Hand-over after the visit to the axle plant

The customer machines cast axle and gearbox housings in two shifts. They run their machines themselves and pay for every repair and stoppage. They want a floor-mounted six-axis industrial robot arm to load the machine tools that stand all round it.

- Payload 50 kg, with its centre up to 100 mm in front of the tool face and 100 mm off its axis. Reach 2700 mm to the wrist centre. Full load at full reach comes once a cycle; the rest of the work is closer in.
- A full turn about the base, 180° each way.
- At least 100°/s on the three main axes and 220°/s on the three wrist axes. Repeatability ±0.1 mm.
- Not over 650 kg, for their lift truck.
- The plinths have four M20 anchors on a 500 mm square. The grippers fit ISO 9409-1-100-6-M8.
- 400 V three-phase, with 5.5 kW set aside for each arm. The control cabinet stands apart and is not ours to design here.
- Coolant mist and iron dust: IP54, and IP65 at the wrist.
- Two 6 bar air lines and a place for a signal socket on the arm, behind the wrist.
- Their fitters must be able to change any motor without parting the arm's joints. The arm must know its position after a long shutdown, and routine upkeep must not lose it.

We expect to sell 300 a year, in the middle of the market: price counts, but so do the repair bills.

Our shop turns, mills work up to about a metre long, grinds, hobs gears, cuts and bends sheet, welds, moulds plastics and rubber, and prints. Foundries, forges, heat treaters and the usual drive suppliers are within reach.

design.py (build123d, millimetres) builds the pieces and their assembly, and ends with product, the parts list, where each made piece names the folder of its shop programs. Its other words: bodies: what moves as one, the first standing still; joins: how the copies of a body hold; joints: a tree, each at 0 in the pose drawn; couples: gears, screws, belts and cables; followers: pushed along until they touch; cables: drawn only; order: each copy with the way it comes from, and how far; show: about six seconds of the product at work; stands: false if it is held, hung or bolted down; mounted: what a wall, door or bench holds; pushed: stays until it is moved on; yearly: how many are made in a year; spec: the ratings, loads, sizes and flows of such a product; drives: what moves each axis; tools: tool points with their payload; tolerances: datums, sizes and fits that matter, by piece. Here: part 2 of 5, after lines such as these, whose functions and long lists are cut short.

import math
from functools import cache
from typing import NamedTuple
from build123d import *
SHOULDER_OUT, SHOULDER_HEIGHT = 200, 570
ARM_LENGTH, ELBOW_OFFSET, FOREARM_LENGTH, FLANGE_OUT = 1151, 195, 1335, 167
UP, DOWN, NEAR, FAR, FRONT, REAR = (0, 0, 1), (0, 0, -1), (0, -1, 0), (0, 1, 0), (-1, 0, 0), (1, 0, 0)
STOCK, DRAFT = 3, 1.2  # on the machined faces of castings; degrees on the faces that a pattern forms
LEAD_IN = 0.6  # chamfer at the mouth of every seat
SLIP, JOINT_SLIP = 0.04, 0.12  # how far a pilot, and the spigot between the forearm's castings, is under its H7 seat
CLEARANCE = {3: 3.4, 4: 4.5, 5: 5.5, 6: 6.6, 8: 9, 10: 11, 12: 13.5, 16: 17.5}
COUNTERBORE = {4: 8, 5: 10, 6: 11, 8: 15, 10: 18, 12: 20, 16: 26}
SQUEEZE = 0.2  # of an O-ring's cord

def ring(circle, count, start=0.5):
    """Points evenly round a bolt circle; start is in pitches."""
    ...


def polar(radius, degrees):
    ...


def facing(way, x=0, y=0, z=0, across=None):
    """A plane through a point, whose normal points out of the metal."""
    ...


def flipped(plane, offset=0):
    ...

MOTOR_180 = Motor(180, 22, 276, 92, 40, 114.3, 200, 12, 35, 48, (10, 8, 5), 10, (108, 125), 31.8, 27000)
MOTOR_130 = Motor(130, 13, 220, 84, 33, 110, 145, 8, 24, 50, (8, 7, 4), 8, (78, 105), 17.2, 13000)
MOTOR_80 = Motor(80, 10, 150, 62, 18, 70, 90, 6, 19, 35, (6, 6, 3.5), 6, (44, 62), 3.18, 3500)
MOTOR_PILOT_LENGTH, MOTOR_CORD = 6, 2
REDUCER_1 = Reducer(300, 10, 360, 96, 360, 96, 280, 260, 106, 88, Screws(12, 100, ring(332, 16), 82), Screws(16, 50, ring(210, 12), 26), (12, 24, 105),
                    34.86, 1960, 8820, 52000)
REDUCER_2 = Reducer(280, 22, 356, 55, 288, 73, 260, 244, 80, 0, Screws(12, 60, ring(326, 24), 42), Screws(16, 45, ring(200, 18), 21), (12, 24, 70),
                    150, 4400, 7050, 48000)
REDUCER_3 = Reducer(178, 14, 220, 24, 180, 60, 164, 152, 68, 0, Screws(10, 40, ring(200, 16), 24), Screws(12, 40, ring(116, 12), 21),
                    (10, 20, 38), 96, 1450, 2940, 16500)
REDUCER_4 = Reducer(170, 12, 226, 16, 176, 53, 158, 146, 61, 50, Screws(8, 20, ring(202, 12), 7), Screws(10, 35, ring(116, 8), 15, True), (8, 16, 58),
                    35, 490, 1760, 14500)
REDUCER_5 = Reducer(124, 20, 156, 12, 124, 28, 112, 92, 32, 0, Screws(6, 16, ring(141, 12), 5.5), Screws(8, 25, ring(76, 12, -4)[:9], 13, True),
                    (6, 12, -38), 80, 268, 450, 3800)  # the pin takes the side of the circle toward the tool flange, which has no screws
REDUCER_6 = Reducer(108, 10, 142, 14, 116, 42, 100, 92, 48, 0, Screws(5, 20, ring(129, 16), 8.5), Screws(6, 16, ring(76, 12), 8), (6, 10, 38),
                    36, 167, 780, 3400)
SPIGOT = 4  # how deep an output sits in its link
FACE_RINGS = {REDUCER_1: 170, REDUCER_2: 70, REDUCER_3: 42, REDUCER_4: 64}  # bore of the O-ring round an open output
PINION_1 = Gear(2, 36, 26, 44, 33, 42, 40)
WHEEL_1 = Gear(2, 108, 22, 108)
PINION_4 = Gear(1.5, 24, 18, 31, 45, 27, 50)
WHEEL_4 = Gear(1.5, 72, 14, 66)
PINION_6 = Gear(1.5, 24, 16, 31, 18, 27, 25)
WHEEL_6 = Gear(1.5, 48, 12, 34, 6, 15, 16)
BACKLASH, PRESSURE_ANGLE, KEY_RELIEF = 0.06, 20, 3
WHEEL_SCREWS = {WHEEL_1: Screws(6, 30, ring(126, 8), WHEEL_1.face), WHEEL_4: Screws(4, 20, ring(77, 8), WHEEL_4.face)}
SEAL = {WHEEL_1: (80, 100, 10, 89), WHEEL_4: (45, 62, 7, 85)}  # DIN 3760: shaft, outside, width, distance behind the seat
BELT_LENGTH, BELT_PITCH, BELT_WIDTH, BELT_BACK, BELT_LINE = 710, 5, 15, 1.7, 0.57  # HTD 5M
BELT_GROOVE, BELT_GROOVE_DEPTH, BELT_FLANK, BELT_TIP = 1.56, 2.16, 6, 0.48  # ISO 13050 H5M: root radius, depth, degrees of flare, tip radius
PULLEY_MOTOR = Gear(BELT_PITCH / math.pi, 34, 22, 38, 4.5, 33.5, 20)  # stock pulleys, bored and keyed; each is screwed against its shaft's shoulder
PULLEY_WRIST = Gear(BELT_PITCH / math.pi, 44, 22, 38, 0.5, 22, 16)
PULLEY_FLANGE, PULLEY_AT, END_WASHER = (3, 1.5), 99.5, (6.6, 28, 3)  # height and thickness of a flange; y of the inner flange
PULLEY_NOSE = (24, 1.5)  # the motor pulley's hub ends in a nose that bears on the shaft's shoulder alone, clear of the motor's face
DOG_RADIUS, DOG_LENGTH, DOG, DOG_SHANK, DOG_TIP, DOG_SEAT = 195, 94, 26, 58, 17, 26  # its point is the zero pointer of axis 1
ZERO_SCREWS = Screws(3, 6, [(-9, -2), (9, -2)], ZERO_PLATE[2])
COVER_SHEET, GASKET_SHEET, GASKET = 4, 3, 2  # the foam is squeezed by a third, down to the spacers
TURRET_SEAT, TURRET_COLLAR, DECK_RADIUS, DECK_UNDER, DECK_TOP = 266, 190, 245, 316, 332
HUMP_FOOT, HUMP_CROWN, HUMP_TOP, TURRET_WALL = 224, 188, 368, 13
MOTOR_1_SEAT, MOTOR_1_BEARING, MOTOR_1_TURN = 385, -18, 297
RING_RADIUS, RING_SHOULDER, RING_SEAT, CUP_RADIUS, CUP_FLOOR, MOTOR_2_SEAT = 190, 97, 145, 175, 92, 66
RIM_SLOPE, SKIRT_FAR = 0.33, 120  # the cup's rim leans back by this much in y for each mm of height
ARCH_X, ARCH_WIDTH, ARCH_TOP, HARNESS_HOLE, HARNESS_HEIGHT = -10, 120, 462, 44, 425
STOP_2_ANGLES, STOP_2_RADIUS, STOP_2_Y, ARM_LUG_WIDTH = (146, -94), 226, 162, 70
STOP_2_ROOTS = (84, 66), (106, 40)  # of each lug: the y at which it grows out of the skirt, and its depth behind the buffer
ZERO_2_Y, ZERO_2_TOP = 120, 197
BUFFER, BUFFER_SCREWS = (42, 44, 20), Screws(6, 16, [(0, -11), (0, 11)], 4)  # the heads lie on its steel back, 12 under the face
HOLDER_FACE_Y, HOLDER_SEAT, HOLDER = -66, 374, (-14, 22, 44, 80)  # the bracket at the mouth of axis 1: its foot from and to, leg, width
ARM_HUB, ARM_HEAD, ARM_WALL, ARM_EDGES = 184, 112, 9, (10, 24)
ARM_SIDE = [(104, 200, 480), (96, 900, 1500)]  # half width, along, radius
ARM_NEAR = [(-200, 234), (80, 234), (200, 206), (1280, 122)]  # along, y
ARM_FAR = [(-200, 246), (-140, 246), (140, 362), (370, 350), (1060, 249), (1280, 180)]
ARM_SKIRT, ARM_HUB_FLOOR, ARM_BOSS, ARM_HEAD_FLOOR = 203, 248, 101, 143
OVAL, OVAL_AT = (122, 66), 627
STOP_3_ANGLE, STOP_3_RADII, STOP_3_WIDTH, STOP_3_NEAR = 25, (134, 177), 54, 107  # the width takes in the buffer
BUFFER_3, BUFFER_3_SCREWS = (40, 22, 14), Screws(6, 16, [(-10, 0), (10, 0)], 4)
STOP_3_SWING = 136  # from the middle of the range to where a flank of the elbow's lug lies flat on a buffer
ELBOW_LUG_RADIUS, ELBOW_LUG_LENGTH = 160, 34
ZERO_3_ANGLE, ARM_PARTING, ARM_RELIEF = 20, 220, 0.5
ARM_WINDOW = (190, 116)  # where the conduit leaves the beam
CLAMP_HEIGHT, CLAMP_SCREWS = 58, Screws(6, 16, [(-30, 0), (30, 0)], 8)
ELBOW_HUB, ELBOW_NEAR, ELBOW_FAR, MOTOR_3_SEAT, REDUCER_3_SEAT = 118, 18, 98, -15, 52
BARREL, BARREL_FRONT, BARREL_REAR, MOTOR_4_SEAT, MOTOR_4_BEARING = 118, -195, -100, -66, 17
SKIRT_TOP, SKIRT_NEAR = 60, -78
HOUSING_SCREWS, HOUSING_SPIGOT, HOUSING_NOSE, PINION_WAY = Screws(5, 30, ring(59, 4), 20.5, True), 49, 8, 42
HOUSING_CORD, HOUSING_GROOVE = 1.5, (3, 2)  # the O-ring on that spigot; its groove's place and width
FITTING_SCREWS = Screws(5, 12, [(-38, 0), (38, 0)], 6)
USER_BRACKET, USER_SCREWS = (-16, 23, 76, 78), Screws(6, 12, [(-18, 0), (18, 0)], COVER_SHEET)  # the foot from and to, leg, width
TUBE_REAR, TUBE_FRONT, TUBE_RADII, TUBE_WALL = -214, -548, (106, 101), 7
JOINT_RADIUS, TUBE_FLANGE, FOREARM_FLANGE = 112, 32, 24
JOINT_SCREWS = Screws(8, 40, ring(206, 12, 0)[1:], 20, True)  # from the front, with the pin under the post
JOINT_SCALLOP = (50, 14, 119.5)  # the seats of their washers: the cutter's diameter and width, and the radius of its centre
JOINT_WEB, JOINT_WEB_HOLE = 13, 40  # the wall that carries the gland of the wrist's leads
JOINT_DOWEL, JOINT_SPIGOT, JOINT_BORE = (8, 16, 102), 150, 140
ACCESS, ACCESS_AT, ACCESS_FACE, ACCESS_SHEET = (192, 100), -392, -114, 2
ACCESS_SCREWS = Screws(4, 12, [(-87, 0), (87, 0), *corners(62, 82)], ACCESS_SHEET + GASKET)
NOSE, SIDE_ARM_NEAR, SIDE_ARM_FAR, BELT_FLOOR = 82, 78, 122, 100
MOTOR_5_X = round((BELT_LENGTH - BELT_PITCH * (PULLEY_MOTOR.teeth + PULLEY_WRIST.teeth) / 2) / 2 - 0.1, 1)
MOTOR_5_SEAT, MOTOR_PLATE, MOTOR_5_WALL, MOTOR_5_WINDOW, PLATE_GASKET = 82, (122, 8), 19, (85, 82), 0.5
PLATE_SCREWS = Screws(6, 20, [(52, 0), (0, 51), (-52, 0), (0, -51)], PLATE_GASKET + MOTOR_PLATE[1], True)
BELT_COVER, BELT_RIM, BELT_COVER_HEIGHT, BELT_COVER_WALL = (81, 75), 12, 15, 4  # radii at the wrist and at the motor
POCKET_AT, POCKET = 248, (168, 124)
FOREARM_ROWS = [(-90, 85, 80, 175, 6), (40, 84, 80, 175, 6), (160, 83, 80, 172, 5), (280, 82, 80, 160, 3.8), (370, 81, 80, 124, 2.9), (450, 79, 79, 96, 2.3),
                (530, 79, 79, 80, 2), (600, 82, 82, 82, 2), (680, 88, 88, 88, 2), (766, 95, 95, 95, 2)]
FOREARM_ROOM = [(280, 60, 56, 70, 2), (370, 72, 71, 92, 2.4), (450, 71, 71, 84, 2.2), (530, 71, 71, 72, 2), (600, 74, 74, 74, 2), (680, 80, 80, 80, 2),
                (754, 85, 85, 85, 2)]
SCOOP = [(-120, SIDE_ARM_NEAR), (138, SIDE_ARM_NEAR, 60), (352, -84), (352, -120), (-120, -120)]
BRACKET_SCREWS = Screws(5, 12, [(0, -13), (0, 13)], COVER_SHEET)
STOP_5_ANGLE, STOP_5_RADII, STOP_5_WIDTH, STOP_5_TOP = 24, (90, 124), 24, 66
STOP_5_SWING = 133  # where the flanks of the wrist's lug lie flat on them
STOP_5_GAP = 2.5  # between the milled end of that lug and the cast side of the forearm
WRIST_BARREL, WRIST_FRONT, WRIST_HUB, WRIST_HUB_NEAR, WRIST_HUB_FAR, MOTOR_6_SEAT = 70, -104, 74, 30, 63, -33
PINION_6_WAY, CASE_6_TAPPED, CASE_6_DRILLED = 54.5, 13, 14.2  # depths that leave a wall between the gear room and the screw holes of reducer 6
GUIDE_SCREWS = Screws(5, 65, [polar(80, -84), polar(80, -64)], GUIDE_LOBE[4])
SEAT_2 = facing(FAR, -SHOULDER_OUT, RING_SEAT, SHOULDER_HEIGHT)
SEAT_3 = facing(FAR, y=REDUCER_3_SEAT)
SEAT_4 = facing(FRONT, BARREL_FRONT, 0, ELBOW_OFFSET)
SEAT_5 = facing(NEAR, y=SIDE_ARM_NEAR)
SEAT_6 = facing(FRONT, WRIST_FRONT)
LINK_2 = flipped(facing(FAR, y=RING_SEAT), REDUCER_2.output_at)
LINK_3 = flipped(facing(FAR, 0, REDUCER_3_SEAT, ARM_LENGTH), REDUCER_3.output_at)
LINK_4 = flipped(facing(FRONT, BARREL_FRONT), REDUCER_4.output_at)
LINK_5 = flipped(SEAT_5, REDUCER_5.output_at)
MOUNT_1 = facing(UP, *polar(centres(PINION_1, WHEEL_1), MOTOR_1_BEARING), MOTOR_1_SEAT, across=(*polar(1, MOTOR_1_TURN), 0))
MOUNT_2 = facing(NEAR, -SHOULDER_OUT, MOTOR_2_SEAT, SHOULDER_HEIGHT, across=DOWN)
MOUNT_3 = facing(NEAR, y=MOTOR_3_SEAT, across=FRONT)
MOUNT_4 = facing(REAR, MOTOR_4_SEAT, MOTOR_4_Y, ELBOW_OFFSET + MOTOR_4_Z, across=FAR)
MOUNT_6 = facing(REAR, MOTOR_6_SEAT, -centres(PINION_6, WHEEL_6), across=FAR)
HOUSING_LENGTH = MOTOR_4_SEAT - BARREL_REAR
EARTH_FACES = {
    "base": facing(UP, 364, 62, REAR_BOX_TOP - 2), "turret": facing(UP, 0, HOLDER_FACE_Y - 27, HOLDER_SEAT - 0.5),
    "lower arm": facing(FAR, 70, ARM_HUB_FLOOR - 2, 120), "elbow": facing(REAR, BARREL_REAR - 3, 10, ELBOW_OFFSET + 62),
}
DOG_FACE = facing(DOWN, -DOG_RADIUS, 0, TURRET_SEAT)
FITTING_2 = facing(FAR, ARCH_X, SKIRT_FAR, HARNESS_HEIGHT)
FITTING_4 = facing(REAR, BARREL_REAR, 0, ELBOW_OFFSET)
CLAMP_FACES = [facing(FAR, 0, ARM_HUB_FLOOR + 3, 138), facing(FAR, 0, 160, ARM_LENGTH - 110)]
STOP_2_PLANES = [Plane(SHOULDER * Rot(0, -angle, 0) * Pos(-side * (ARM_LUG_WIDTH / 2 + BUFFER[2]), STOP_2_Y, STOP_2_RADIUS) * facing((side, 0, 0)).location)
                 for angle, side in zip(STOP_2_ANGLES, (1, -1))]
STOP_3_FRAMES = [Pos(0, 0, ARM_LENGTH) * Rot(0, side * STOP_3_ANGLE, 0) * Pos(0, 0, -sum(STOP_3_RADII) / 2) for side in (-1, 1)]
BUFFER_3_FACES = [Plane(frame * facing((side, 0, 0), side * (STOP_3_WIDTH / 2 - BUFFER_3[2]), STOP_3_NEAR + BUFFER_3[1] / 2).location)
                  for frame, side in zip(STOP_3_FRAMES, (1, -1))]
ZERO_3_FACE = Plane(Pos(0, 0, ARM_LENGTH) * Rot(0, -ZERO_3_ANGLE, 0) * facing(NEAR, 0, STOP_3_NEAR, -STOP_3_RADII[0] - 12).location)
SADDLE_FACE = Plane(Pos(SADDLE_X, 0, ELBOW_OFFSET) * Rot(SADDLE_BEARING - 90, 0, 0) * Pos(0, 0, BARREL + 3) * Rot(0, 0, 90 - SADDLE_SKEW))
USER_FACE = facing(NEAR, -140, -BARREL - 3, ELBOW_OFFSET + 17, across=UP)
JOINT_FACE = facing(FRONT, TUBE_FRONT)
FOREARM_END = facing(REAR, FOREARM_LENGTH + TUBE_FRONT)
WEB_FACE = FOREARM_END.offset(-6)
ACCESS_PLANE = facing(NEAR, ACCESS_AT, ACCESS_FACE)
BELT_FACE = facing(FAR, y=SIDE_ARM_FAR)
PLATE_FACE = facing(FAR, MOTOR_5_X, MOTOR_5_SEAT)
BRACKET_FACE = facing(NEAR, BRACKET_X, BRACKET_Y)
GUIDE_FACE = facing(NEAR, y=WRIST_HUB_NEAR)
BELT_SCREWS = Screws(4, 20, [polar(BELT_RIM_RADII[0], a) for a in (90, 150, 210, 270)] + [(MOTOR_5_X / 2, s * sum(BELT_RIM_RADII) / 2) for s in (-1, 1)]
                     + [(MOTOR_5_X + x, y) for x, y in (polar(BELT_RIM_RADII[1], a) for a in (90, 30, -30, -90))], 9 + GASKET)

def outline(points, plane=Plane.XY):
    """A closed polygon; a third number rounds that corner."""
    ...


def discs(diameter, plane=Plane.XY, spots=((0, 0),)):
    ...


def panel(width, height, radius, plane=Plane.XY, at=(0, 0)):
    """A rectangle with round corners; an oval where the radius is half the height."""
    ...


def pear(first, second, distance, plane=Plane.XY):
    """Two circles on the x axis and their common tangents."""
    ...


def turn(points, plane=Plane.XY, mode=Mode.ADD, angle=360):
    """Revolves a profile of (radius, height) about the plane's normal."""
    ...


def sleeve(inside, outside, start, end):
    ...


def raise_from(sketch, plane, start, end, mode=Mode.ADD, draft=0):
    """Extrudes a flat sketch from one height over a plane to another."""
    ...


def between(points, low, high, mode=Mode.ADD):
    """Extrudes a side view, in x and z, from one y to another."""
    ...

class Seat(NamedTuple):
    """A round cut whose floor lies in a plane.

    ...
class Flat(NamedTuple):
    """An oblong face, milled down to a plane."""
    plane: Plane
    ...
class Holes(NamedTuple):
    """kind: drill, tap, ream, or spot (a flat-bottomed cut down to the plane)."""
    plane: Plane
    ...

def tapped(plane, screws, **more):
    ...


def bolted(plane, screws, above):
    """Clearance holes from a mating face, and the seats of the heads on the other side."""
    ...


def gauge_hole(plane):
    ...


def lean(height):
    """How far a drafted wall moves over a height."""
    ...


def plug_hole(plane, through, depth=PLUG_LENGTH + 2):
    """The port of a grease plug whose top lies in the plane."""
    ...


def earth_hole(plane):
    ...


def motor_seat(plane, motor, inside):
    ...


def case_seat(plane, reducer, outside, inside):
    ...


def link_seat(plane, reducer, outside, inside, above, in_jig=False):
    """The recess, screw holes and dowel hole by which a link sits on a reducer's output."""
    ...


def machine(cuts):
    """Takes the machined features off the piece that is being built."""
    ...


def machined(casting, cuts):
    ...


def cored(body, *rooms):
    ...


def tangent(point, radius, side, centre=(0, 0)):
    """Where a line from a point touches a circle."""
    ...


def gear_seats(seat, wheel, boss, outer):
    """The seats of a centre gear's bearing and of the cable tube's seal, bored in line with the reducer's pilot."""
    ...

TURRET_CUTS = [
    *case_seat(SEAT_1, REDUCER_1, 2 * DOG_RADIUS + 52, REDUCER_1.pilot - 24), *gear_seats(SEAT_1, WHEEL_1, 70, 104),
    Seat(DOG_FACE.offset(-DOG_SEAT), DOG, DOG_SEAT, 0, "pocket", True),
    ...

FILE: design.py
@cache
def turret_body():
    axis_2, centre = facing(FAR, -SHOULDER_OUT, 0, SHOULDER_HEIGHT), (-SHOULDER_OUT, SHOULDER_HEIGHT)
    with BuildPart() as shoulder:
        toe, heel = (-DECK_RADIUS + 4, DECK_TOP), (170, 428)
        between([(toe[0], DECK_UNDER + 3), (*toe, 15), tangent(toe, RING_RADIUS - 0.5, -1, centre), centre, tangent(heel, RING_RADIUS - 0.5, 1, centre),
                 (*heel, 60), (heel[0], DECK_UNDER + 3)], -100, SKIRT_FAR)
        turn([(0, -100), (RING_RADIUS + lean(RING_SHOULDER + 100), -100), (RING_RADIUS, RING_SHOULDER, 30), (REDUCER_2.flange / 2 + 1, RING_SEAT - 4),
              (REDUCER_2.flange / 2 + 1, RING_SEAT + STOCK), (0, RING_SEAT + STOCK)], axis_2)
        split(bisect_by=Plane((0, 0, SHOULDER_HEIGHT), z_dir=(0, 1, -RIM_SLOPE)))
        turn([(0, -120), (CUP_RADIUS + lean(CUP_FLOOR + 120), -120), (CUP_RADIUS, CUP_FLOOR), (0, CUP_FLOOR)], axis_2, Mode.SUBTRACT)
        raise_from(discs(232), MOUNT_1, -40, 400, Mode.SUBTRACT)
        raise_from(outline([(ARCH_X - ARCH_WIDTH / 2, DECK_TOP), (ARCH_X + ARCH_WIDTH / 2, DECK_TOP), (ARCH_X + ARCH_WIDTH / 2, ARCH_TOP, 45),
                            (ARCH_X - ARCH_WIDTH / 2, ARCH_TOP, 45)]), Plane.XZ, 120, 16 - SKIRT_FAR, Mode.SUBTRACT)
    with BuildPart() as turret:
        turn([(0, TURRET_SEAT - STOCK), (TURRET_COLLAR, TURRET_SEAT - STOCK), (TURRET_COLLAR, 290, 8), (DECK_RADIUS, DECK_UNDER, 4), (DECK_RADIUS, DECK_TOP, 4),
              (HUMP_FOOT, DECK_TOP + 1, 8), (HUMP_CROWN, HUMP_TOP, 16),
              (68, HUMP_TOP, 3), (66, HUMP_TOP + 5), (0, HUMP_TOP + 5)])
        add(shoulder.part)
        # seats of motors 1 and 2, with a boss under each screw
        raise_from(discs(140), MOUNT_1, -55, STOCK, draft=DRAFT)
        raise_from(discs(32, spots=ring(MOTOR_130.circle, 4)), MOUNT_1, -56, STOCK, draft=DRAFT)
        raise_from(panel(MOTOR_180.frame - 4, MOTOR_180.frame - 4, 18), MOUNT_2, MOTOR_2_SEAT - CUP_FLOOR - 2, STOCK, draft=DRAFT)
        turn([(CUP_RADIUS - 8, CUP_FLOOR + 2), (CUP_RADIUS - 8, CUP_FLOOR), (CUP_RADIUS + 2, CUP_FLOOR - 8), (CUP_RADIUS + 2, CUP_FLOOR + 2)], axis_2)
        for angle in (-44, -32):  # posts for an optional junction box
            raise_from(panel(23, 26, 4), facing(UP, *polar(226, angle), 0, across=(*polar(1, angle), 0)), DECK_TOP - 3, MOTOR_1_SEAT + 1, draft=DRAFT)
        raise_from(panel(HOLDER[3] + 4, 58, 8, at=(0, HOLDER_FACE_Y - 9)), Plane.XY, HUMP_TOP - 2, HOLDER_SEAT + STOCK, draft=DRAFT)
        # lugs: the dog of axis 1 and the rib beside it, the stops and zero mark of axis 2, the harness fitting
        raise_from(panel(44, 52, 5), DOG_FACE, -42, STOCK, draft=DRAFT)
        raise_from(panel(20, 14, 2, at=(-186, 52)), Plane.XY, 300, TURRET_SEAT - STOCK, draft=DRAFT)
        for plane, (root, back) in zip(STOP_2_PLANES, STOP_2_ROOTS):
            inside, outside, side = RING_RADIUS - 6 - STOP_2_RADIUS, BUFFER[0] / 2 + 2, round(plane.y_dir.Y)
            section = outline([(inside, -back), (-14, -back), (outside, -24, 6), *[(x, lean(STOP_2_Y - root)) for x in (outside, inside)]])
            raise_from(section, Plane(plane.origin, x_dir=plane.x_dir, z_dir=-plane.y_dir), side * (STOP_2_Y - root), -side * (BUFFER[1] / 2 + 2), draft=DRAFT)
        raise_from(panel(26, 46, 4, at=(-SHOULDER_OUT, ZERO_2_Y)), Plane.XY, SHOULDER_HEIGHT + 176, SHOULDER_HEIGHT + ZERO_2_TOP, draft=DRAFT)
        raise_from(panel(96, 58, 29), FITTING_2, -10, STOCK)
        turn(sleeve(REDUCER_2.flange - 40, REDUCER_2.flange + 5, RING_SEAT + STOCK, RING_SEAT + 40), axis_2, Mode.SUBTRACT)
    return turret.part


@cache
def turret_rooms():
    """The cores: both gear rooms, and the pockets in the ribs"""
    roof = HUMP_TOP - TURRET_WALL
    with BuildPart() as deck:
        pilot = REDUCER_1.pilot / 2 - STOCK
        turn([(0, TURRET_SEAT - 30), (pilot, TURRET_SEAT - 30), (pilot, TURRET_SEAT + 8), (pilot - 6, TURRET_SEAT + 8), (pilot - 6, 298, 5), (186, 298, 8),
              (214, 318, 6), (182, roof, 10), (80, roof, 6), (76, 333), (59.5, 333), (59.5, 348), (47, 348), (47, 362), (40, 362),
              (40, HUMP_TOP + 30), (0, HUMP_TOP + 30)])
        raise_from(discs(34, spots=ring(MOTOR_130.circle, 4)), MOUNT_1, -32, 0, Mode.SUBTRACT)
        raise_from(discs(84), MOUNT_1, -86, 30)
        raise_from(discs(DOG + 16), DOG_FACE, 0, -DOG_SEAT - 10, Mode.SUBTRACT, DRAFT)
    with BuildPart() as shoulder:
        pilot, back = REDUCER_2.pilot / 2 - STOCK, CUP_FLOOR + 18 - RING_SEAT
        turn([(0, 30), (pilot, 30), (pilot, -20), (pilot - 6, -20), (pilot - 6, back, 6), (74, back, 10), (66, -60, 10), (35, -62), (35, -110), (0, -110)],
             SEAT_2)
    with BuildPart() as rib:
        between([(64, 384, 8), (152, 384, 8), (152, 424, 20), (64, 526, 8)], 83, SKIRT_FAR + 30)
        between([(-2, ARCH_TOP - 30), (44, ARCH_TOP - 30), (44, 548, 10), (2, 598, 4)], 40, SKIRT_FAR - 18)
        raise_from(discs(HARNESS_HOLE), FITTING_2, -30, 30)
    return deck.part, shoulder.part, rib.part


@cache
def make_turret():
    return machined(cored(turret_body(), *turret_rooms()), TURRET_CUTS)


# ================================================================ lower arm
ARM_PAD = facing(NEAR, 80, 187, 398, across=UP)
ARM_RELIEFS = [Seat(link.offset(-ARM_RELIEF), FACE_RINGS[reducer] - 10, ARM_RELIEF, 0, "bore")
               for link, reducer in ((LINK_2, REDUCER_2), (LINK_3, REDUCER_3))]  # inside the rings that are ground
ARM_CUTS = [
    *link_seat(LINK_2, REDUCER_2, REDUCER_2.body + 2, 0, 3, True), *link_seat(LINK_3, REDUCER_3, REDUCER_3.body + 2, 0, 3, True), *ARM_RELIEFS,
    *[cut for plane in CLAMP_FACES for cut in (Flat(plane, 80, 28, cutter=12), tapped(plane, CLAMP_SCREWS))],
    *[tapped(plane, BUFFER_3_SCREWS) for plane in BUFFER_3_FACES], tapped(ZERO_3_FACE, ZERO_SCREWS),
    gauge_hole(facing(NEAR, 0, STOP_2_Y - BUFFER[1] / 2, STOP_2_RADIUS)),
    Holes(ARM_PAD, [(-16, 0), (16, 0)], 6, 8, "tap"), *earth_hole(EARTH_FACES["lower arm"]),
]


def arm_plan(inset):
    hub, head = ARM_HUB - inset, ARM_HEAD - inset
    side = [(x - inset, z, r) for x, z, r in ARM_SIDE]
    low, high = tangent(side[0], hub, -1), tangent(side[-1], head, 1, (0, ARM_LENGTH))
    with BuildSketch() as sketch:
        with BuildLine():
            for sign in (1, -1):
                Polyline([(sign * p[0], p[1]) for p in (low, *side, high)])
            ThreePointArc(low, (0, -hub), (-low[0], low[1]))
            ThreePointArc(high, (0, ARM_LENGTH + head), (-high[0], high[1]))
        make_face()
        for x, z, radius in side:
            for sign in (1, -1):
                fillet(sketch.vertices().sort_by_distance((sign * x, z, 0))[0], radius)
    return sketch.sketch


def arm_beam(inset, near, far):
    """The plan, drafted from the near side and cut to the side view."""
    with BuildPart() as beam:
        raise_from(arm_plan(inset - lean(ARM_PARTING - 100)), Plane.XZ, -100, -400, draft=DRAFT)
        raise_from(outline([(p[1], p[0], *p[2:]) for p in near + far[::-1]]), Plane.YZ, -200, 200, Mode.INTERSECT)
    return beam.part


def long_edges(solid, way, start, end):
    """The edges between a beam's flanks and its near or far face."""
    flanks = [f for f in solid.faces() if abs(f.normal_at().Y) < 0.05]
    faces = [f for f in solid.faces() if f.normal_at().Y * way > 0.5]
    return [e for f in faces for e in f.edges() if start < e.center().Z < end and any(e.is_same(g) for flank in flanks for g in flank.edges())]


@cache
def arm_body():
    blend = lambda points, radius: [points[0], *[(*p, radius) for p in points[1:-1]], points[-1]]
    with BuildPart() as arm:
        add(arm_beam(0, blend(ARM_NEAR, 200), blend(ARM_FAR, 120)))
        fillet(long_edges(arm.part, 1, -300, 1400), ARM_EDGES[0])
        fillet(long_edges(arm.part, -1, -300, 1400), ARM_EDGES[0] / 2)
        turn([(0, ARM_SKIRT), (178, ARM_SKIRT, 2), (178 + lean(240 - ARM_SKIRT), 240), (0, 240)], facing(FAR))
        turn([(0, ARM_BOSS), (ARM_HEAD - 6, ARM_BOSS, 1), (ARM_HEAD - 6 + lean(150 - ARM_BOSS), 150), (0, 150)], facing(FAR, z=ARM_LENGTH))
        # stop lugs of axes 2 and 3, and the pad for a user's cable clip
        raise_from(panel(ARM_LUG_WIDTH + 1, 48, 5, at=(0, STOP_2_RADIUS - 2)), Plane.XZ, -210, BUFFER[1] / 2 - STOP_2_Y, draft=DRAFT)
        for frame, side in zip(STOP_3_FRAMES, (1, -1)):
            lug = panel(STOP_3_WIDTH - BUFFER_3[2], STOP_3_RADII[1] - STOP_3_RADII[0], 1, at=(-side * BUFFER_3[2] / 2, 0))
            raise_from(lug, Plane(frame * Plane.XZ.location), -150, -STOP_3_NEAR)
        raise_from(panel(52, 20, 10), ARM_PAD, -10, 0)
    return arm.part


@cache
def arm_rooms():
    """The cores: the hollow of the beam with both hub pockets, and the recesses for the reducers"""
    near = [(130, ARM_HUB_FLOOR + 6), (190, ARM_HUB_FLOOR + 6, 10), (196, 207 + ARM_WALL, 10), (1020, 142 + ARM_WALL), (1095, 142 + ARM_WALL)]
    far = [(130, 358 - ARM_WALL), (370, 349 - ARM_WALL), (1030, 252 - ARM_WALL), (1095, 238 - ARM_WALL)]
    with BuildPart() as hollow:
        add(arm_beam(ARM_WALL, near, far))
        for z, radius, floor in ((0, ARM_HUB - 19, ARM_HUB_FLOOR), (ARM_LENGTH, ARM_HEAD - 15, ARM_HEAD_FLOOR)):
            turn([(0, floor), (radius, floor, 5), (radius + lean(400 - floor), 400), (0, 400)], facing(FAR, z=z))
        raise_from(panel(*ARM_WINDOW, ARM_WINDOW[1] / 2), facing(FAR, 0, 200, ARM_LENGTH - 76, across=UP), 0, 200)
        for plane in CLAMP_FACES:
            raise_from(panel(76, 24, 12), plane, -14, STOCK, Mode.SUBTRACT)
        raise_from(panel(*OVAL, OVAL[1] / 2), facing(NEAR, 0, 190, OVAL_AT, across=UP), 50, -10, draft=DRAFT)
        raise_from(panel(52, 16, 8), ARM_PAD, -17, 0, Mode.SUBTRACT)
    recesses = []
    for link, reducer in ((LINK_2, REDUCER_2), (LINK_3, REDUCER_3)):
        with BuildPart() as recess:
            wide, pilot = reducer.body / 2 + 4, reducer.output / 2 - STOCK
            turn([(0, STOCK), (pilot, STOCK), (pilot, SPIGOT + STOCK), (wide - 3, SPIGOT + STOCK), (wide - 3, SPIGOT), (wide, SPIGOT), (wide + 1, 50), (0, 50)],
                 link)
        recesses.append(recess.part)
    return hollow.part, *recesses


@cache
def make_lower_arm():
    return machined(cored(arm_body(), *arm_rooms()), ARM_CUTS)


# ================================================================ elbow housing
BARREL_AXIS = facing(REAR, 0, 0, ELBOW_OFFSET)
HOUSING_FOOT = MOUNT_4.offset(-HOUSING_LENGTH)
ZERO_3_MARK = Plane(Rot(0, -ZERO_3_ANGLE, 0) * facing(NEAR, 0, ELBOW_FAR - 16, -ELBOW_HUB - 8).location)
ELBOW_LUG = Plane(Rot(0, -52.5, 0) * facing(FAR, 0, STOP_3_NEAR + BUFFER_3[1], ELBOW_LUG_RADIUS).location)  # the end of the stop lug of axis 3
ELBOW_PLUGS = [facing(NEAR, 0, ELBOW_NEAR + 1, -78), facing(UP, -158, 0, ELBOW_OFFSET + BARREL + 9),
               Plane(BARREL_AXIS.origin + Vector(-128, *polar(BARREL + 2, 218)), z_dir=(0, *polar(1, 218))), facing(NEAR, 78, ELBOW_NEAR + 1)]
ELBOW_CUTS = [
    Seat(SEAT_3, REDUCER_3.flange + 4, ELBOW_FAR - REDUCER_3_SEAT + 2, REDUCER_3.pilot - 12, "bore"),
    *case_seat(SEAT_3, REDUCER_3, 0, REDUCER_3.pilot - 20)[1:], *motor_seat(MOUNT_3, MOTOR_130, 58),
    *case_seat(SEAT_4, REDUCER_4, 2 * BARREL - 4, REDUCER_4.pilot - 20), *gear_seats(SEAT_4, WHEEL_4, 70, BARREL_REAR - BARREL_FRONT),
    Seat(HOUSING_FOOT, 76, STOCK + 1, 30), Seat(HOUSING_FOOT.offset(-26), HOUSING_SPIGOT, 26, 40, "bore", True), tapped(HOUSING_FOOT, HOUSING_SCREWS),
    Flat(FITTING_4, 102, 62), tapped(FITTING_4, FITTING_SCREWS),
    Flat(USER_FACE, 70, 40), tapped(USER_FACE, USER_SCREWS), tapped(SADDLE_FACE, CLAMP_SCREWS),
    gauge_hole(facing(UP, BARREL_FRONT + 18, 0, ELBOW_OFFSET + BARREL + 10)), gauge_hole(ZERO_3_MARK),
    *[cut for plane, wall, depth in zip(ELBOW_PLUGS, (20, 32, 24, 20), (12, 10, 14, 12)) for cut in plug_hole(plane, wall, depth)],
    *earth_hole(EARTH_FACES["elbow"]),
]


@cache
def elbow_body():
    waist, knee = (-114, -2), (BARREL_FRONT + 1, SKIRT_TOP)
    with BuildPart() as skirt:
        # the wall that sweeps from the hub up to the barrel, and the gusset behind it
        between([knee, (*waist, 70), polar(ELBOW_HUB - 0.3, 205), polar(ELBOW_HUB - 14, 205), (waist[0] + 13, waist[1] + 7, 83), (knee[0] + 13, knee[1] + 7),
                 (knee[0] + 13, ELBOW_OFFSET), (knee[0], ELBOW_OFFSET)], SKIRT_NEAR, ELBOW_FAR)
        raise_from(outline([(SKIRT_NEAR - 40, 260), (SKIRT_NEAR - 40, -80), (ELBOW_NEAR, -80), (ELBOW_NEAR, -30, 60), (SKIRT_NEAR, SKIRT_TOP),
                            (SKIRT_NEAR - 4, 260)]), Plane.YZ, -220, 0, Mode.SUBTRACT)
    with BuildPart() as gusset:
        between([(knee[0] + 6, knee[1] + 4), (waist[0] + 4, waist[1] + 6), (-60, 90), (BARREL_REAR - 3, 130), (knee[0] + 6, 130)], SKIRT_NEAR, ELBOW_FAR - 1)
        raise_from(outline([(-100, 135), (-100, -20), (ELBOW_NEAR + 12, -20), (ELBOW_NEAR + 12, 20), (-50, 84, 40), (-78, 135)]), Plane.YZ, -220,
                   0, Mode.SUBTRACT)
    with BuildPart() as elbow:
        turn([(0, ELBOW_NEAR), (ELBOW_HUB, ELBOW_NEAR, 5), (ELBOW_HUB + lean(ELBOW_FAR - ELBOW_NEAR), ELBOW_FAR), (0, ELBOW_FAR)], facing(FAR))
        turn([(0, BARREL_FRONT - STOCK), (BARREL - 3, BARREL_FRONT - STOCK), (BARREL - 3, BARREL_FRONT + 0.5), (BARREL, BARREL_FRONT + 0.5),
              (BARREL, BARREL_REAR - 1, 10), (0, BARREL_REAR - 1)], BARREL_AXIS)
        add(skirt.part)
        add(gusset.part)
        ridge = (BARREL_REAR - 10, ELBOW_OFFSET + 26)
        between([(ridge[0], 40), (0, 0), tangent(ridge, ELBOW_HUB - 0.5, -1), ridge], 34, ELBOW_FAR)
        # seats of motor 3, of the gear housing, the conduit and the user's bracket
        raise_from(discs(133), MOUNT_3, MOTOR_3_SEAT - ELBOW_NEAR - 2, STOCK, draft=DRAFT)
        raise_from(discs(29, spots=ring(MOTOR_130.circle, 4)), MOUNT_3, MOTOR_3_SEAT - ELBOW_NEAR - 2, STOCK, draft=DRAFT)
        raise_from(discs(73), HOUSING_FOOT, -12, STOCK)
        raise_from(panel(96, 58, 29), FITTING_4, -6, STOCK)
        raise_from(panel(63, 35, 5), USER_FACE, -22, STOCK, draft=DRAFT)
        raise_from(panel(80, 20, 8), SADDLE_FACE, -12, 0, draft=DRAFT)
        raise_from(panel(56, 80, 6), ELBOW_PLUGS[1], -24, 1)
        raise_from(discs(22), ELBOW_PLUGS[2], -10, 1)
        # zero mark under the hub, and the stop lug on the far side
        raise_from(panel(20, 22, 2, at=(0, 4)), ZERO_3_MARK, -15, 0, draft=DRAFT)
        flank = math.radians(180 - STOP_3_ANGLE - STOP_3_SWING)
        half = lambda y: (ELBOW_LUG_RADIUS - y) * math.tan(flank) - STOP_3_WIDTH / 2 / math.cos(flank)
        lug = [(side * half(y), y, 5) for side in (1, -1) for y in (-ELBOW_LUG_LENGTH / 2, ELBOW_LUG_LENGTH / 2)[::side]]
        raise_from(outline(lug), ELBOW_LUG, ELBOW_FAR - 6 - ELBOW_LUG.origin.Y, 0, draft=DRAFT)
    return elbow.part


@cache
def elbow_rooms():
    """The cores: the rooms of reducers 3 and 4, and the pocket in the ridge"""
    with BuildPart() as hub:
        wide, pilot = REDUCER_3.flange / 2 + 2 - STOCK, REDUCER_3.pilot / 2 - STOCK
        turn([(0, 80), (wide, 80), (wide, STOCK), (pilot, STOCK), (pilot, -12), (pilot - 4, -12), (pilot - 4, -20, 3), (50, -20, 8), (46, -48, 8), (30, -50),
              (30, -100), (0, -100)], SEAT_3)
    with BuildPart() as barrel:
        pilot = REDUCER_4.pilot / 2 - STOCK
        turn([(0, 30), (pilot, 30), (pilot, -10), (pilot - 4, -10), (pilot - 4, -24, 5), (BARREL - 13, -24, 6), (BARREL - 13, -76, 6), (52, -76, 4), (50, -67),
              (36, -67), (36, -79), (28, -79), (28, -89), (22.5, -89), (22.5, -130), (0, -130)], SEAT_4)
        between([(-172, 72, 6), (-130, 44, 6), (-112, 84, 6), (-120, 120), (-171, 120)], 6, ELBOW_FAR - 16)
        raise_from(discs(HOUSING_SPIGOT - 2 * STOCK), HOUSING_FOOT, -40, 30)
        raise_from(discs(16, spots=CLAMP_SCREWS.spots), SADDLE_FACE, 0, -21, Mode.SUBTRACT)
    with BuildPart() as ridge:
        between([(-104, 60, 3), (-79, 94), (-42, 118), (0, 124, 3), (-100, 196, 8)], 46, ELBOW_FAR + 30)
        between([(-99, 60, 3), (-78, 90, 4), (-99, 112, 3)], 2, 50)
    return hub.part, barrel.part, ridge.part


@cache
def make_elbow_housing():
    return machined(cored(elbow_body(), *elbow_rooms()), ELBOW_CUTS)


GEAR_HOUSING_FOOT = facing(DOWN, z=-HOUSING_LENGTH)
GEAR_HOUSING_CUTS = [
    *motor_seat(Plane.XY, MOTOR_80, 36), Seat(Plane.XY.offset(-HOUSING_LENGTH - HOUSING_NOSE - 4), PINION_WAY, HOUSING_LENGTH + HOUSING_NOSE - 3, 34, "bore"),
    Seat(GEAR_HOUSING_FOOT.offset(HOUSING_NOSE), 60, STOCK + 1, 20), Seat(GEAR_HOUSING_FOOT, 92, HOUSING_NOSE, HOUSING_SPIGOT - SLIP, "spigot", True),
    Seat(GEAR_HOUSING_FOOT.offset(HOUSING_GROOVE[0]), HOUSING_SPIGOT + 1, HOUSING_GROOVE[1], HOUSING_SPIGOT - 2 * (1 - SQUEEZE) * HOUSING_CORD, "groove"),
    *bolted(GEAR_HOUSING_FOOT, HOUSING_SCREWS, 7),
]


def motor_collar(plane, depth):
    """The square collar under an 80 frame motor, with bosses for cable ties on its near side."""
    raise_from(panel(MOTOR_80.frame + 2, MOTOR_80.frame + 2, 5), plane, -depth, STOCK)
    raise_from(discs(15, spots=ring(MOTOR_80.circle, 4)), plane, -19, -depth + 1)
    side = Plane(plane.origin - plane.x_dir * 42 - plane.z_dir * 13, x_dir=plane.y_dir, z_dir=-plane.x_dir)
    raise_from(discs(11, spots=[(-21, 0), (21, 0)]), side, -14, 0)
    return side


def tie_holes(plane):
    return Holes(Plane(plane.origin - plane.x_dir * 42 - plane.z_dir * 13, x_dir=plane.y_dir, z_dir=-plane.x_dir), [(-21, 0), (21, 0)], 4, 4, "tap")


GEAR_HOUSING_CUTS.append(tie_holes(Plane.XY))


@cache
def gear_housing_body():
    with BuildPart() as housing:
        foot = -HOUSING_LENGTH - STOCK
        turn([(0, foot - HOUSING_NOSE), (27.5, foot - HOUSING_NOSE), (27.5, foot), (35.5, foot), (40, -8), (0, -8)])
        motor_collar(Plane.XY, 10)
    return housing.part


@cache
def gear_housing_room():
    with BuildPart() as room:
        turn(sleeve(0, PINION_WAY - 2 * STOCK, -HOUSING_LENGTH - 30, 22))
    return room.part


@cache
def make_gear_housing():
    return machined(cored(gear_housing_body(), gear_housing_room()), GEAR_HOUSING_CUTS)

# ================================================================ forearm tube
TUBE_CUTS = [
    Seat(facing(REAR, TUBE_REAR), 2 * TUBE_RADII[0] + 14, STOCK + 1, 176), *link_seat(LINK_4, REDUCER_4, REDUCER_4.body + 2, 38, 0)[:-1],
    bolted(LINK_4, REDUCER_4.output_screws, STOCK)[1], gauge_hole(facing(UP, TUBE_REAR - 10, 0, TUBE_RADII[0])),
    Seat(LINK_4.offset(-24), SEAL[WHEEL_4][0], 24, 36, "bore", True),
    Seat(JOINT_FACE.offset(5), JOINT_SPIGOT + 12, STOCK + 1, JOINT_BORE - 10),
    Seat(JOINT_FACE, 2 * JOINT_RADIUS + 8, 5, JOINT_SPIGOT - JOINT_SLIP, "spigot", True),
    tapped(JOINT_FACE, JOINT_SCREWS),
    Holes(JOINT_FACE, [(JOINT_DOWEL[2], 0)], JOINT_DOWEL[0], JOINT_DOWEL[1] / 2, "ream"),
    Flat(ACCESS_PLANE, ACCESS[0] + 30, ACCESS[1] + 30, cutter=50), tapped(ACCESS_PLANE, ACCESS_SCREWS),
]


@cache
def tube_body():
    with BuildPart() as tube:
        shoulder = TUBE_FRONT + TUBE_FLANGE
        turn([(0, TUBE_REAR + STOCK), (TUBE_RADII[0], TUBE_REAR + STOCK), (TUBE_RADII[1], shoulder + 6, 8), (JOINT_RADIUS, shoulder, 4),
              (JOINT_RADIUS, TUBE_FRONT - STOCK), (JOINT_SPIGOT / 2 + STOCK, TUBE_FRONT - STOCK),
              (JOINT_SPIGOT / 2 + STOCK, TUBE_FRONT - 5 - STOCK), (0, TUBE_FRONT - 5 - STOCK)], facing(REAR))
        raise_from(panel(ACCESS[0] + 3, ACCESS[1] + 3, ACCESS[1] / 2 + 1.5), ACCESS_PLANE, -34, STOCK, draft=2)
    return tube.part


@cache
def tube_room():
    """The core"""
    seat, pilot, wide = LINK_4.origin.X, REDUCER_4.output / 2 - STOCK, REDUCER_4.body / 2 + 4
    web, flange = seat - REDUCER_4.output_screws.grip - 2, TUBE_FRONT + TUBE_FLANGE / 2
    with BuildPart() as room:
        turn([(0, TUBE_REAR + 30), (wide, TUBE_REAR + 30), (wide, seat + SPIGOT), (wide - 3, seat + SPIGOT), (wide - 3, seat + SPIGOT + STOCK),
              (pilot, seat + SPIGOT + STOCK), (pilot, seat + STOCK), (19.5, seat + STOCK), (19.5, web),
              (TUBE_RADII[0] - TUBE_WALL - 1, web, 10), (TUBE_RADII[1] - TUBE_WALL, flange + 20, 8), (JOINT_BORE / 2 + 14, flange, 8), (JOINT_BORE / 2, flange - 4),
              (JOINT_BORE / 2, TUBE_FRONT - 30), (0, TUBE_FRONT - 30)], facing(REAR))
        raise_from(panel(ACCESS[0] - 4, ACCESS[1] - 4, ACCESS[1] / 2 - 2), ACCESS_PLANE, -17, 0, Mode.SUBTRACT)
        raise_from(panel(ACCESS[0] - 34, ACCESS[1] - 34, ACCESS[1] / 2 - 17), ACCESS_PLANE, -40, 25, draft=DRAFT)
    return room.part


@cache
def make_forearm_tube():
    return machined(cored(tube_body(), tube_room()), TUBE_CUTS)


# ================================================================ front forearm
FOREARM_PADS = [facing(NEAR, 384, -85, 0, across=UP), facing(DOWN, 346, 0, -87, across=FAR), facing(UP, 346, 0, 87, across=FAR)]
FOREARM_PAD_HOLES = [(-18, 0), (18, 0)]
FOREARM_CUTS = [
    *case_seat(SEAT_5, REDUCER_5, REDUCER_5.flange + 12, 0)[::2], Seat(SEAT_5.offset(-28), REDUCER_5.pilot, 28, REDUCER_5.pilot - 8, "bore", True),
    Flat(BRACKET_FACE, 30, 52), tapped(BRACKET_FACE, BRACKET_SCREWS),
    Flat(facing(FAR, 160, SIDE_ARM_FAR), 530, 200, cutter=50), tapped(BELT_FACE, BELT_SCREWS),
    Seat(PLATE_FACE, MOTOR_PLATE[0] + 4, BELT_FLOOR - MOTOR_5_SEAT + 25, 70, "bore"), tapped(PLATE_FACE, PLATE_SCREWS),
    Flat(PLATE_FACE.offset(-MOTOR_5_WALL - 1), *MOTOR_5_WINDOW, MOTOR_5_WALL + 1, 16), gauge_hole(facing(UP, 0, SIDE_ARM_NEAR + 10, NOSE + 1)),
    Seat(FOREARM_END, 2 * JOINT_RADIUS + 30, STOCK + 1, JOINT_BORE - 10), Seat(WEB_FACE, JOINT_SPIGOT, 6, JOINT_WEB_HOLE - 6, "bore", True),
    bolted(FOREARM_END, JOINT_SCREWS, 0)[0], tapped(WEB_FACE, FITTING_SCREWS),
    *[Seat(flipped(FOREARM_END.shift_origin(FOREARM_END.from_local_coords(spot)), -JOINT_SCREWS.grip), *JOINT_SCALLOP[:2], kind="scallop")
      for spot in ring(2 * JOINT_SCALLOP[2], 12, 0)[1:]],
    Holes(FOREARM_END, [(JOINT_DOWEL[2], 0)], JOINT_DOWEL[0], JOINT_DOWEL[1] / 2 + 1, "ream"),
    *[Holes(plane, FOREARM_PAD_HOLES, 5, 6, "tap") for plane in FOREARM_PADS],
]


def forearm_section(x, half, near, far, fullness):
    """Elliptic on the near side of the parting, and fuller on the far side."""
    edges = []
    for depth, power in ((far, fullness), (-near, 2)):
        dense = [Vector(x, depth * abs(math.sin(t)) ** (2 / power), half * math.copysign(abs(math.cos(t)) ** (2 / power), math.cos(t)))
                 for t in (k * math.pi / 360 for k in range(361))]
        dense[0], dense[-1] = Vector(x, 0, half), Vector(x, 0, -half)
        path = Wire.make_polygon(dense, close=False)
        step = Vector(0, math.copysign(path.length / 12, depth), 0)
        edges.append(Edge.make_spline([path.position_at(k / 12) for k in range(13)], [step, -step], parameters=list(range(13)), scale=False))
    return Face(Wire(edges))


def eased(rows, count):
    """Rows at even steps, on a smooth curve through the given ones."""
    rates = [[(v - u) / (b[0] - a[0]) for u, v in zip(a, b)] for a, b in zip(rows, rows[1:])]
    slopes = [rates[0], *([2 * p * q / (p + q) if p * q > 0 else 0 for p, q in zip(a, b)] for a, b in zip(rates, rates[1:])), rates[-1]]
    for i in range(count):
        x = rows[0][0] + (rows[-1][0] - rows[0][0]) * i / (count - 1)
        k = max(j for j in range(len(rows) - 1) if rows[j][0] <= x)
        h = rows[k + 1][0] - rows[k][0]
        t = (x - rows[k][0]) / h
        yield [(1 + 2 * t) * (1 - t) ** 2 * a + t * (1 - t) ** 2 * h * p + t * t * (3 - 2 * t) * b + t * t * (t - 1) * h * q for a, b, p,
               q in zip(rows[k], rows[k + 1], slopes[k], slopes[k + 1])]


@cache
def forearm_body():
    end = FOREARM_END.origin.X
    with BuildPart() as forearm:
        loft([forearm_section(*row) for row in eased(FOREARM_ROWS, 19)])
        split(bisect_by=BELT_FACE.offset(STOCK), keep=Keep.BOTTOM)
        raise_from(outline(SCOOP), Plane.XY, -120, 120, Mode.SUBTRACT)
        with BuildSketch() as tip:
            Polygon((-120, -120), (200, -120), (200, -118), polar(NOSE, -100), (0, 0), polar(NOSE, 100), (200, 118), (200, 120), (-120, 120), align=None)
            Circle(NOSE, mode=Mode.SUBTRACT)
        raise_from(tip.sketch, Plane.XZ, 0, -200, Mode.SUBTRACT)
        turn([(0, end - FOREARM_FLANGE - 14), (88, end - FOREARM_FLANGE - 14), (99, end - FOREARM_FLANGE, 8), (JOINT_RADIUS, end - FOREARM_FLANGE, 4),
              (JOINT_RADIUS, end + STOCK), (0, end + STOCK)], facing(REAR))
        # the seat of reducer 5, its stop lugs, the boss of the cable bracket, and a post and pads for the user's clips
        raise_from(discs(REDUCER_5.flange - 2), SEAT_5, -3, STOCK)
        for side in (-1, 1):
            lug = panel(STOP_5_RADII[1] - STOP_5_RADII[0], STOP_5_WIDTH, 3, at=(sum(STOP_5_RADII) / 2, 0))
            raise_from(lug, facing(NEAR, y=STOP_5_TOP, across=Vector(REAR).rotate(Axis.Y, side * STOP_5_ANGLE)), -16, 0, draft=DRAFT)
        raise_from(panel(23, 47, 6), BRACKET_FACE, -36, STOCK, draft=DRAFT)
        raise_from(outline([(-17, 84), (17, 84), (15, 146, 10), (-15, 146, 10)]), Plane.YZ, end - 38, end - 4)
        for plane in FOREARM_PADS:
            raise_from(panel(54, 18, 9), plane, -14, 0)
    return forearm.part


@cache
def forearm_rooms():
    """The cores: the hollow with the motor's pocket, and the belt's room"""
    with BuildPart() as hollow:
        loft([forearm_section(*row) for row in eased(FOREARM_ROOM, 11)])
        turn([(0, -40), (JOINT_BORE / 2 + 8, -40), (JOINT_BORE / 2, -6 - JOINT_WEB, 8), (JOINT_WEB_HOLE / 2, -6 - JOINT_WEB), (JOINT_WEB_HOLE / 2, STOCK - 6),
              (JOINT_BORE / 2, STOCK - 6), (JOINT_BORE / 2, 40), (0, 40)], FOREARM_END)
        raise_from(panel(POCKET[0] + 4, POCKET[1] + 4, POCKET[1] / 2 + 2), facing(NEAR, POCKET_AT, MOTOR_5_SEAT - MOTOR_5_WALL), 170, 0, draft=DRAFT)
        raise_from(discs(MOTOR_PLATE[0] + 16), PLATE_FACE, -MOTOR_5_WALL, 30, Mode.SUBTRACT)
        raise_from(panel(26, 48, 6), BRACKET_FACE, -40, STOCK + 0.5, Mode.SUBTRACT)
        for plane in FOREARM_PADS:
            raise_from(panel(52, 16, 8), plane, -16, 0, Mode.SUBTRACT)
    with BuildPart() as belt:
        raise_from(pear(BELT_COVER[0] - BELT_RIM + lean(30), BELT_COVER[1] - BELT_RIM - STOCK + lean(30), MOTOR_5_X), BELT_FACE, 30, BELT_FLOOR - SIDE_ARM_FAR,
                   draft=DRAFT)
        raise_from(discs(REDUCER_5.pilot - 2 * STOCK), SEAT_5, -30, 30)
        raise_from(discs(MOTOR_PLATE[0] - 4), PLATE_FACE, 30, STOCK, draft=DRAFT)
        raise_from(panel(*[size - 4 for size in MOTOR_5_WINDOW], 8), PLATE_FACE, 10, -25, draft=DRAFT)
    return hollow.part, belt.part


@cache
def make_front_forearm():
    return machined(cored(forearm_body(), *forearm_rooms()), FOREARM_CUTS)


BELT_COVER_CUTS = [Flat(facing(DOWN, MOTOR_5_X / 2), 460, 200, cutter=50), Flat(facing(UP, MOTOR_5_X / 2, 0, BELT_COVER_HEIGHT), 460, 200, cutter=50),
                   *bolted(facing(DOWN), BELT_SCREWS._replace(grip=BELT_SCREWS.grip - GASKET), 7)]


@cache
def belt_cover_body():
    with BuildPart() as cover:
        for end in (-2, BELT_COVER_HEIGHT + 2):
            raise_from(pear(*[r + 0.3 for r in BELT_COVER], MOTOR_5_X), Plane.XY, BELT_COVER_HEIGHT - BELT_COVER_WALL, end, draft=1.5)
        fillet(cover.edges().group_by(Axis.Z)[-1], 5)
        raise_from(pear(*[r - BELT_RIM for r in BELT_COVER], MOTOR_5_X), Plane.XY, -2, BELT_COVER_HEIGHT - BELT_COVER_WALL, Mode.SUBTRACT, draft=3)
        fillet(cover.faces().filter_by(Plane.XY).sort_by(Axis.Z)[1].edges(), 3)
    return cover.part


@cache
def make_belt_cover():
    return machined(belt_cover_body(), BELT_COVER_CUTS)


# ================================================================ wrist body
WRIST_PLUGS = [facing(NEAR, -60, -92, 0), facing(UP, -82, 0, WRIST_BARREL - 0.5)]
WRIST_LUG = facing(FAR, (WRIST_FRONT - REDUCER_5.flange / 2) / 2, SIDE_ARM_NEAR - STOP_5_GAP)  # the end of the stop lug of axis 5
WRIST_CUTS = [
    *case_seat(SEAT_6, REDUCER_6, 2 * WRIST_BARREL + 8, 76)[:2],
    tapped(SEAT_6, REDUCER_6.case_screws, through=CASE_6_DRILLED)._replace(depth=CASE_6_TAPPED), Flat(WRIST_LUG, 40, 76),
    Seat(facing(FAR, y=WRIST_HUB_FAR), REDUCER_5.flange + 8, SIDE_ARM_NEAR - WRIST_HUB_FAR, 110, "pocket"),
    Seat(LINK_5.offset(SPIGOT - 1), REDUCER_5.body + 4, WRIST_HUB_FAR - LINK_5.origin.Y - SPIGOT + 1, 80, "bore"),
    Seat(LINK_5, REDUCER_5.output, SPIGOT - 1, 0, "bore", True), *link_seat(LINK_5, REDUCER_5, 0, 0, 60)[2:],
    *motor_seat(MOUNT_6, MOTOR_80, 34), Seat(MOUNT_6.offset(-PINION_6_WAY), PINION_WAY, PINION_6_WAY - MOTOR_PILOT_LENGTH, 0, "bore"), tie_holes(MOUNT_6),
    Holes(GUIDE_FACE, GUIDE_SCREWS.spots, 14, 0, "spot", 3), tapped(GUIDE_FACE, GUIDE_SCREWS), *plug_hole(WRIST_PLUGS[0], 20),
    *plug_hole(WRIST_PLUGS[1], 32),
    gauge_hole(facing(UP, 0, WRIST_HUB_NEAR + 11, WRIST_HUB)), gauge_hole(facing(UP, WRIST_FRONT + 8, 0, WRIST_BARREL)),
]


@cache
def wrist_body():
    with BuildPart() as wrist:
        turn([(0, WRIST_FRONT - STOCK), (WRIST_BARREL, WRIST_FRONT - STOCK), (WRIST_BARREL - 1, 20), (0, 20)], facing(REAR))
        raise_from(outline([(-74, -80), (-62, -36, 30), (-30, -8), (14, WRIST_HUB_NEAR + 2), (14, 80), (40, 80), (40, -80)]), Plane.XY, -80, 80, Mode.SUBTRACT)
        turn([(0, WRIST_HUB_NEAR + 0.5), (WRIST_HUB, WRIST_HUB_NEAR + 0.5, 4), (WRIST_HUB + lean(36), WRIST_HUB_FAR + STOCK), (0, WRIST_HUB_FAR + STOCK)],
             facing(FAR))
        # the stop lug of axis 5
        flank = math.radians(180 - STOP_5_ANGLE - STOP_5_SWING)
        half = lambda x: -x * math.tan(flank) - STOP_5_WIDTH / 2 / math.cos(flank)
        lug = [(x, side * half(x)) for side in (1, -1) for x in (WRIST_FRONT + 0.5, 3 - REDUCER_5.flange / 2)[::side]]
        raise_from(outline(lug), Plane.XZ, 12 - STOP_5_TOP, -WRIST_LUG.origin.Y - STOCK, draft=DRAFT)
        with BuildSketch() as ear:
            Polygon(polar(60, -98), polar(89, -91), polar(90, -74), polar(89, -57), polar(60, -50), align=None)
        raise_from(ear.sketch, GUIDE_FACE, -18, -1, draft=DRAFT)
        raise_from(discs(13, spots=GUIDE_SCREWS.spots), GUIDE_FACE, -4, 2)
        # the bulge over the pinion, which carries motor 6
        turn([(0, -9), (40, -9), (38, -30, 20), (25, -64, 12), (0, -66)], MOUNT_6)
        motor_collar(MOUNT_6, 10)
        raise_from(panel(20, 66, 5, at=(30, 0)), MOUNT_6, -20, -5)
        raise_from(discs(19), WRIST_PLUGS[0], -14, 1)
    return wrist.part


@cache
def wrist_rooms():
    """The cores: the gear room of axis 6 and the recess for reducer 5"""
    with BuildPart() as gears:
        pilot = REDUCER_6.pilot / 2 - STOCK
        turn([(0, 30), (pilot, 30), (pilot, -8), (41, -8), (41, -37, 3), (27, -37), (25, -50, 6), (0, -50)], SEAT_6)
        raise_from(discs(PINION_WAY - 2 * STOCK), MOUNT_6, STOCK - PINION_6_WAY, 30)
        between([(-78, -30), (-62, -48, 6), (-26, -48, 5), (-40, -18, 10), (-40, 18, 10), (-26, 48, 5), (-62, 48, 6), (-78, 30)], 6, 35)
    with BuildPart() as recess:
        pilot, wide = REDUCER_5.output / 2 - STOCK, REDUCER_5.body / 2 + 2 - STOCK
        turn([(0, STOCK), (pilot, STOCK), (pilot, SPIGOT - 1 + STOCK), (wide - 1, SPIGOT - 1 + STOCK), (wide, 50), (0, 50)], LINK_5)
    return gears.part, recess.part


@cache
def make_wrist_body():
    return machined(cored(wrist_body(), *wrist_rooms()), WRIST_CUTS)


# ================================================================ gears and pulleys
def toothed(gear):
    """Involute teeth, with one tooth centred on x."""
    pitch = gear.module * gear.teeth / 2
    base, tip, root = pitch * math.cos(math.radians(PRESSURE_ANGLE)), pitch + gear.module, pitch - 1.25 * gear.module
    involute = lambda r: math.degrees(math.tan(a := math.acos(min(base / r, 1))) - a)
    half = lambda r: math.degrees((math.pi * gear.module / 2 - BACKLASH) / (2 * pitch)) + involute(pitch) - involute(r)
    with BuildSketch() as sketch:
        with BuildLine():
            for k in range(gear.teeth):
                middle, step = 360 * k / gear.teeth, 360 / gear.teeth
                for side in (-1, 1):
                    ThreePointArc(*[polar(r, middle + side * half(r)) for r in (root, pitch, tip)])
                Line(polar(tip, middle - half(tip)), polar(tip, middle + half(tip)))
                Line(polar(root, middle + half(root)), polar(root, middle + step - half(root)))
        make_face()
    return sketch.sketch


def tip_diameter(gear):
    return gear.module * (gear.teeth + 2)


def keyway_reach(motor):
    return motor.shaft / 2 + motor.key[1] - motor.key[2] + 0.3


def hub_bore(gear, motor):
    """The bore of a gear on a motor's shaft, from the outer face to the hub's end, as (radius, height)."""
    hole, head = CLEARANCE[motor.end_thread] / 2, COUNTERBORE[motor.end_thread] / 2
    seat = -gear.tip + motor.end_thread + 1
    start = [(head, -gear.tip), (head, seat), (hole, seat)] if gear.tip > 10 else [(hole, -gear.tip)]
    relief = keyway_reach(motor) + 0.7  # the slotting tool and the grinding wheel run out here
    return [*start, (hole, 0), (relief, 0), (relief, KEY_RELIEF), (motor.shaft / 2, KEY_RELIEF), (motor.shaft / 2, gear.grip - LEAD_IN),
            (motor.shaft / 2 + LEAD_IN, gear.grip)]


def gear_outside(gear):
    tip, hub, back = tip_diameter(gear) / 2, gear.hub / 2, gear.face - gear.tip
    return [(tip - 0.5, -gear.tip), (tip, 0.5 - gear.tip), (tip, back - 0.5), (tip - 0.5, back), (hub, back), (hub, gear.grip - 0.5), (hub - 0.5, gear.grip)]


def cut_keyway(motor, start, end):
    raise_from(panel(keyway_reach(motor), motor.key[0], 0, at=(keyway_reach(motor) / 2, 0)), Plane.XY, start, end, Mode.SUBTRACT)


@cache
def keyed_gear(gear, motor):
    with BuildPart() as pinion:
        turn(gear_outside(gear) + hub_bore(gear, motor)[::-1])
        raise_from(toothed(gear), Plane.XY, -gear.tip, gear.grip, Mode.INTERSECT)
        cut_keyway(motor, 0, gear.grip)
    return pinion.part


def wheel_profile(gear):
    tip, bore = tip_diameter(gear) / 2, gear.hub / 2
    return [(tip - 0.5, 0), (tip, 0.5), (tip, gear.face - 0.5), (tip - 0.5, gear.face)], [(bore + LEAD_IN, 0), (bore, LEAD_IN), (bore, gear.face - LEAD_IN),
            (bore + LEAD_IN, gear.face)]


def wheel_holes(gear):
    return [Holes(Plane.XY.offset(gear.face), WHEEL_SCREWS[gear].spots, CLEARANCE[WHEEL_SCREWS[gear].size], gear.face + 1)]


@cache
def ring_gear(gear):
    outside, bore = wheel_profile(gear)
    with BuildPart() as wheel:
        turn(outside + bore[::-1])
        raise_from(toothed(gear), Plane.XY, 0, gear.face, Mode.INTERSECT)
        machine(wheel_holes(gear))
    return wheel.part


def pulley_radius(gear):
    return gear.module * gear.teeth / 2 - BELT_LINE


def pulley_teeth(gear):
    """Each groove has a round root, flared flanks and rounded tips."""
    rim, flare = pulley_radius(gear), math.radians(BELT_FLANK)
    root = Vector(rim - BELT_GROOVE_DEPTH + BELT_GROOVE, 0)
    along, across = Vector(math.cos(flare), math.sin(flare)), Vector(-math.sin(flare), math.cos(flare))
    foot = root + across * (BELT_GROOVE + BELT_TIP)
    tip = foot + along * (math.sqrt((rim - BELT_TIP) ** 2 - foot.dot(across) ** 2) - foot.dot(along))
    flank = [root + across * BELT_GROOVE, tip - across * BELT_TIP, tip + (tip.normalized() - across).normalized() * BELT_TIP, tip.normalized() * rim]
    with BuildSketch() as sketch:
        with BuildLine():
            for k in range(gear.teeth):
                spot = lambda p, side=1, step=0: Vector(p.X, side * p.Y).rotate(Axis.Z, 360 * (k + step) / gear.teeth)
                ThreePointArc(spot(flank[0], -1), spot(root - Vector(BELT_GROOVE, 0)), spot(flank[0]))
                for side in (-1, 1):
                    Line(spot(flank[0], side), spot(flank[1], side))
                    ThreePointArc(*[spot(p, side) for p in flank[1:]])
                ThreePointArc(spot(flank[3]), spot(Vector(rim, 0), step=0.5), spot(flank[3], -1, 1))
        make_face()
    return sketch.sketch


@cache
def make_pulley(gear):  # bought
    (high, thick), rim, start = PULLEY_FLANGE, pulley_radius(gear), gear.face - gear.grip
    with BuildPart() as pulley:
        raise_from(pulley_teeth(gear), Plane.XY, thick, gear.face - thick)
        for side in (0, gear.face - thick):
            turn(sleeve(0, 2 * (rim + high), side, side + thick))
        turn(sleeve(0, gear.hub, start, thick))
        if gear is PULLEY_MOTOR:
            turn(sleeve(PULLEY_NOSE[0], gear.hub, start, start + PULLEY_NOSE[1]), mode=Mode.SUBTRACT)
        turn([(0, start), (MOTOR_80.shaft / 2 + LEAD_IN, start), (MOTOR_80.shaft / 2, start + LEAD_IN), (MOTOR_80.shaft / 2, gear.face), (0, gear.face)],
             mode=Mode.SUBTRACT)
        cut_keyway(MOTOR_80, start, gear.face)
    return pulley.part


def make_pinion_1():
    return keyed_gear(PINION_1, MOTOR_130)


def make_pinion_4():
    return keyed_gear(PINION_4, MOTOR_80)


def make_pinion_6():
    return keyed_gear(PINION_6, MOTOR_80)


def make_centre_gear_1():
    return ring_gear(WHEEL_1)


def make_centre_gear_4():
    return ring_gear(WHEEL_4)


def make_gear_6():
    return keyed_gear(WHEEL_6, MOTOR_80)


def make_belt():  # its teeth are left off
    wrist, motor = pulley_radius(PULLEY_WRIST), pulley_radius(PULLEY_MOTOR)
    with BuildPart() as belt:
        raise_from(pear(wrist + BELT_BACK, motor + BELT_BACK, MOTOR_5_X), Plane.XY, 0, BELT_WIDTH)
        raise_from(pear(wrist + 0.02, motor + 0.02, MOTOR_5_X), Plane.XY, 0, BELT_WIDTH, Mode.SUBTRACT)
    return belt.part
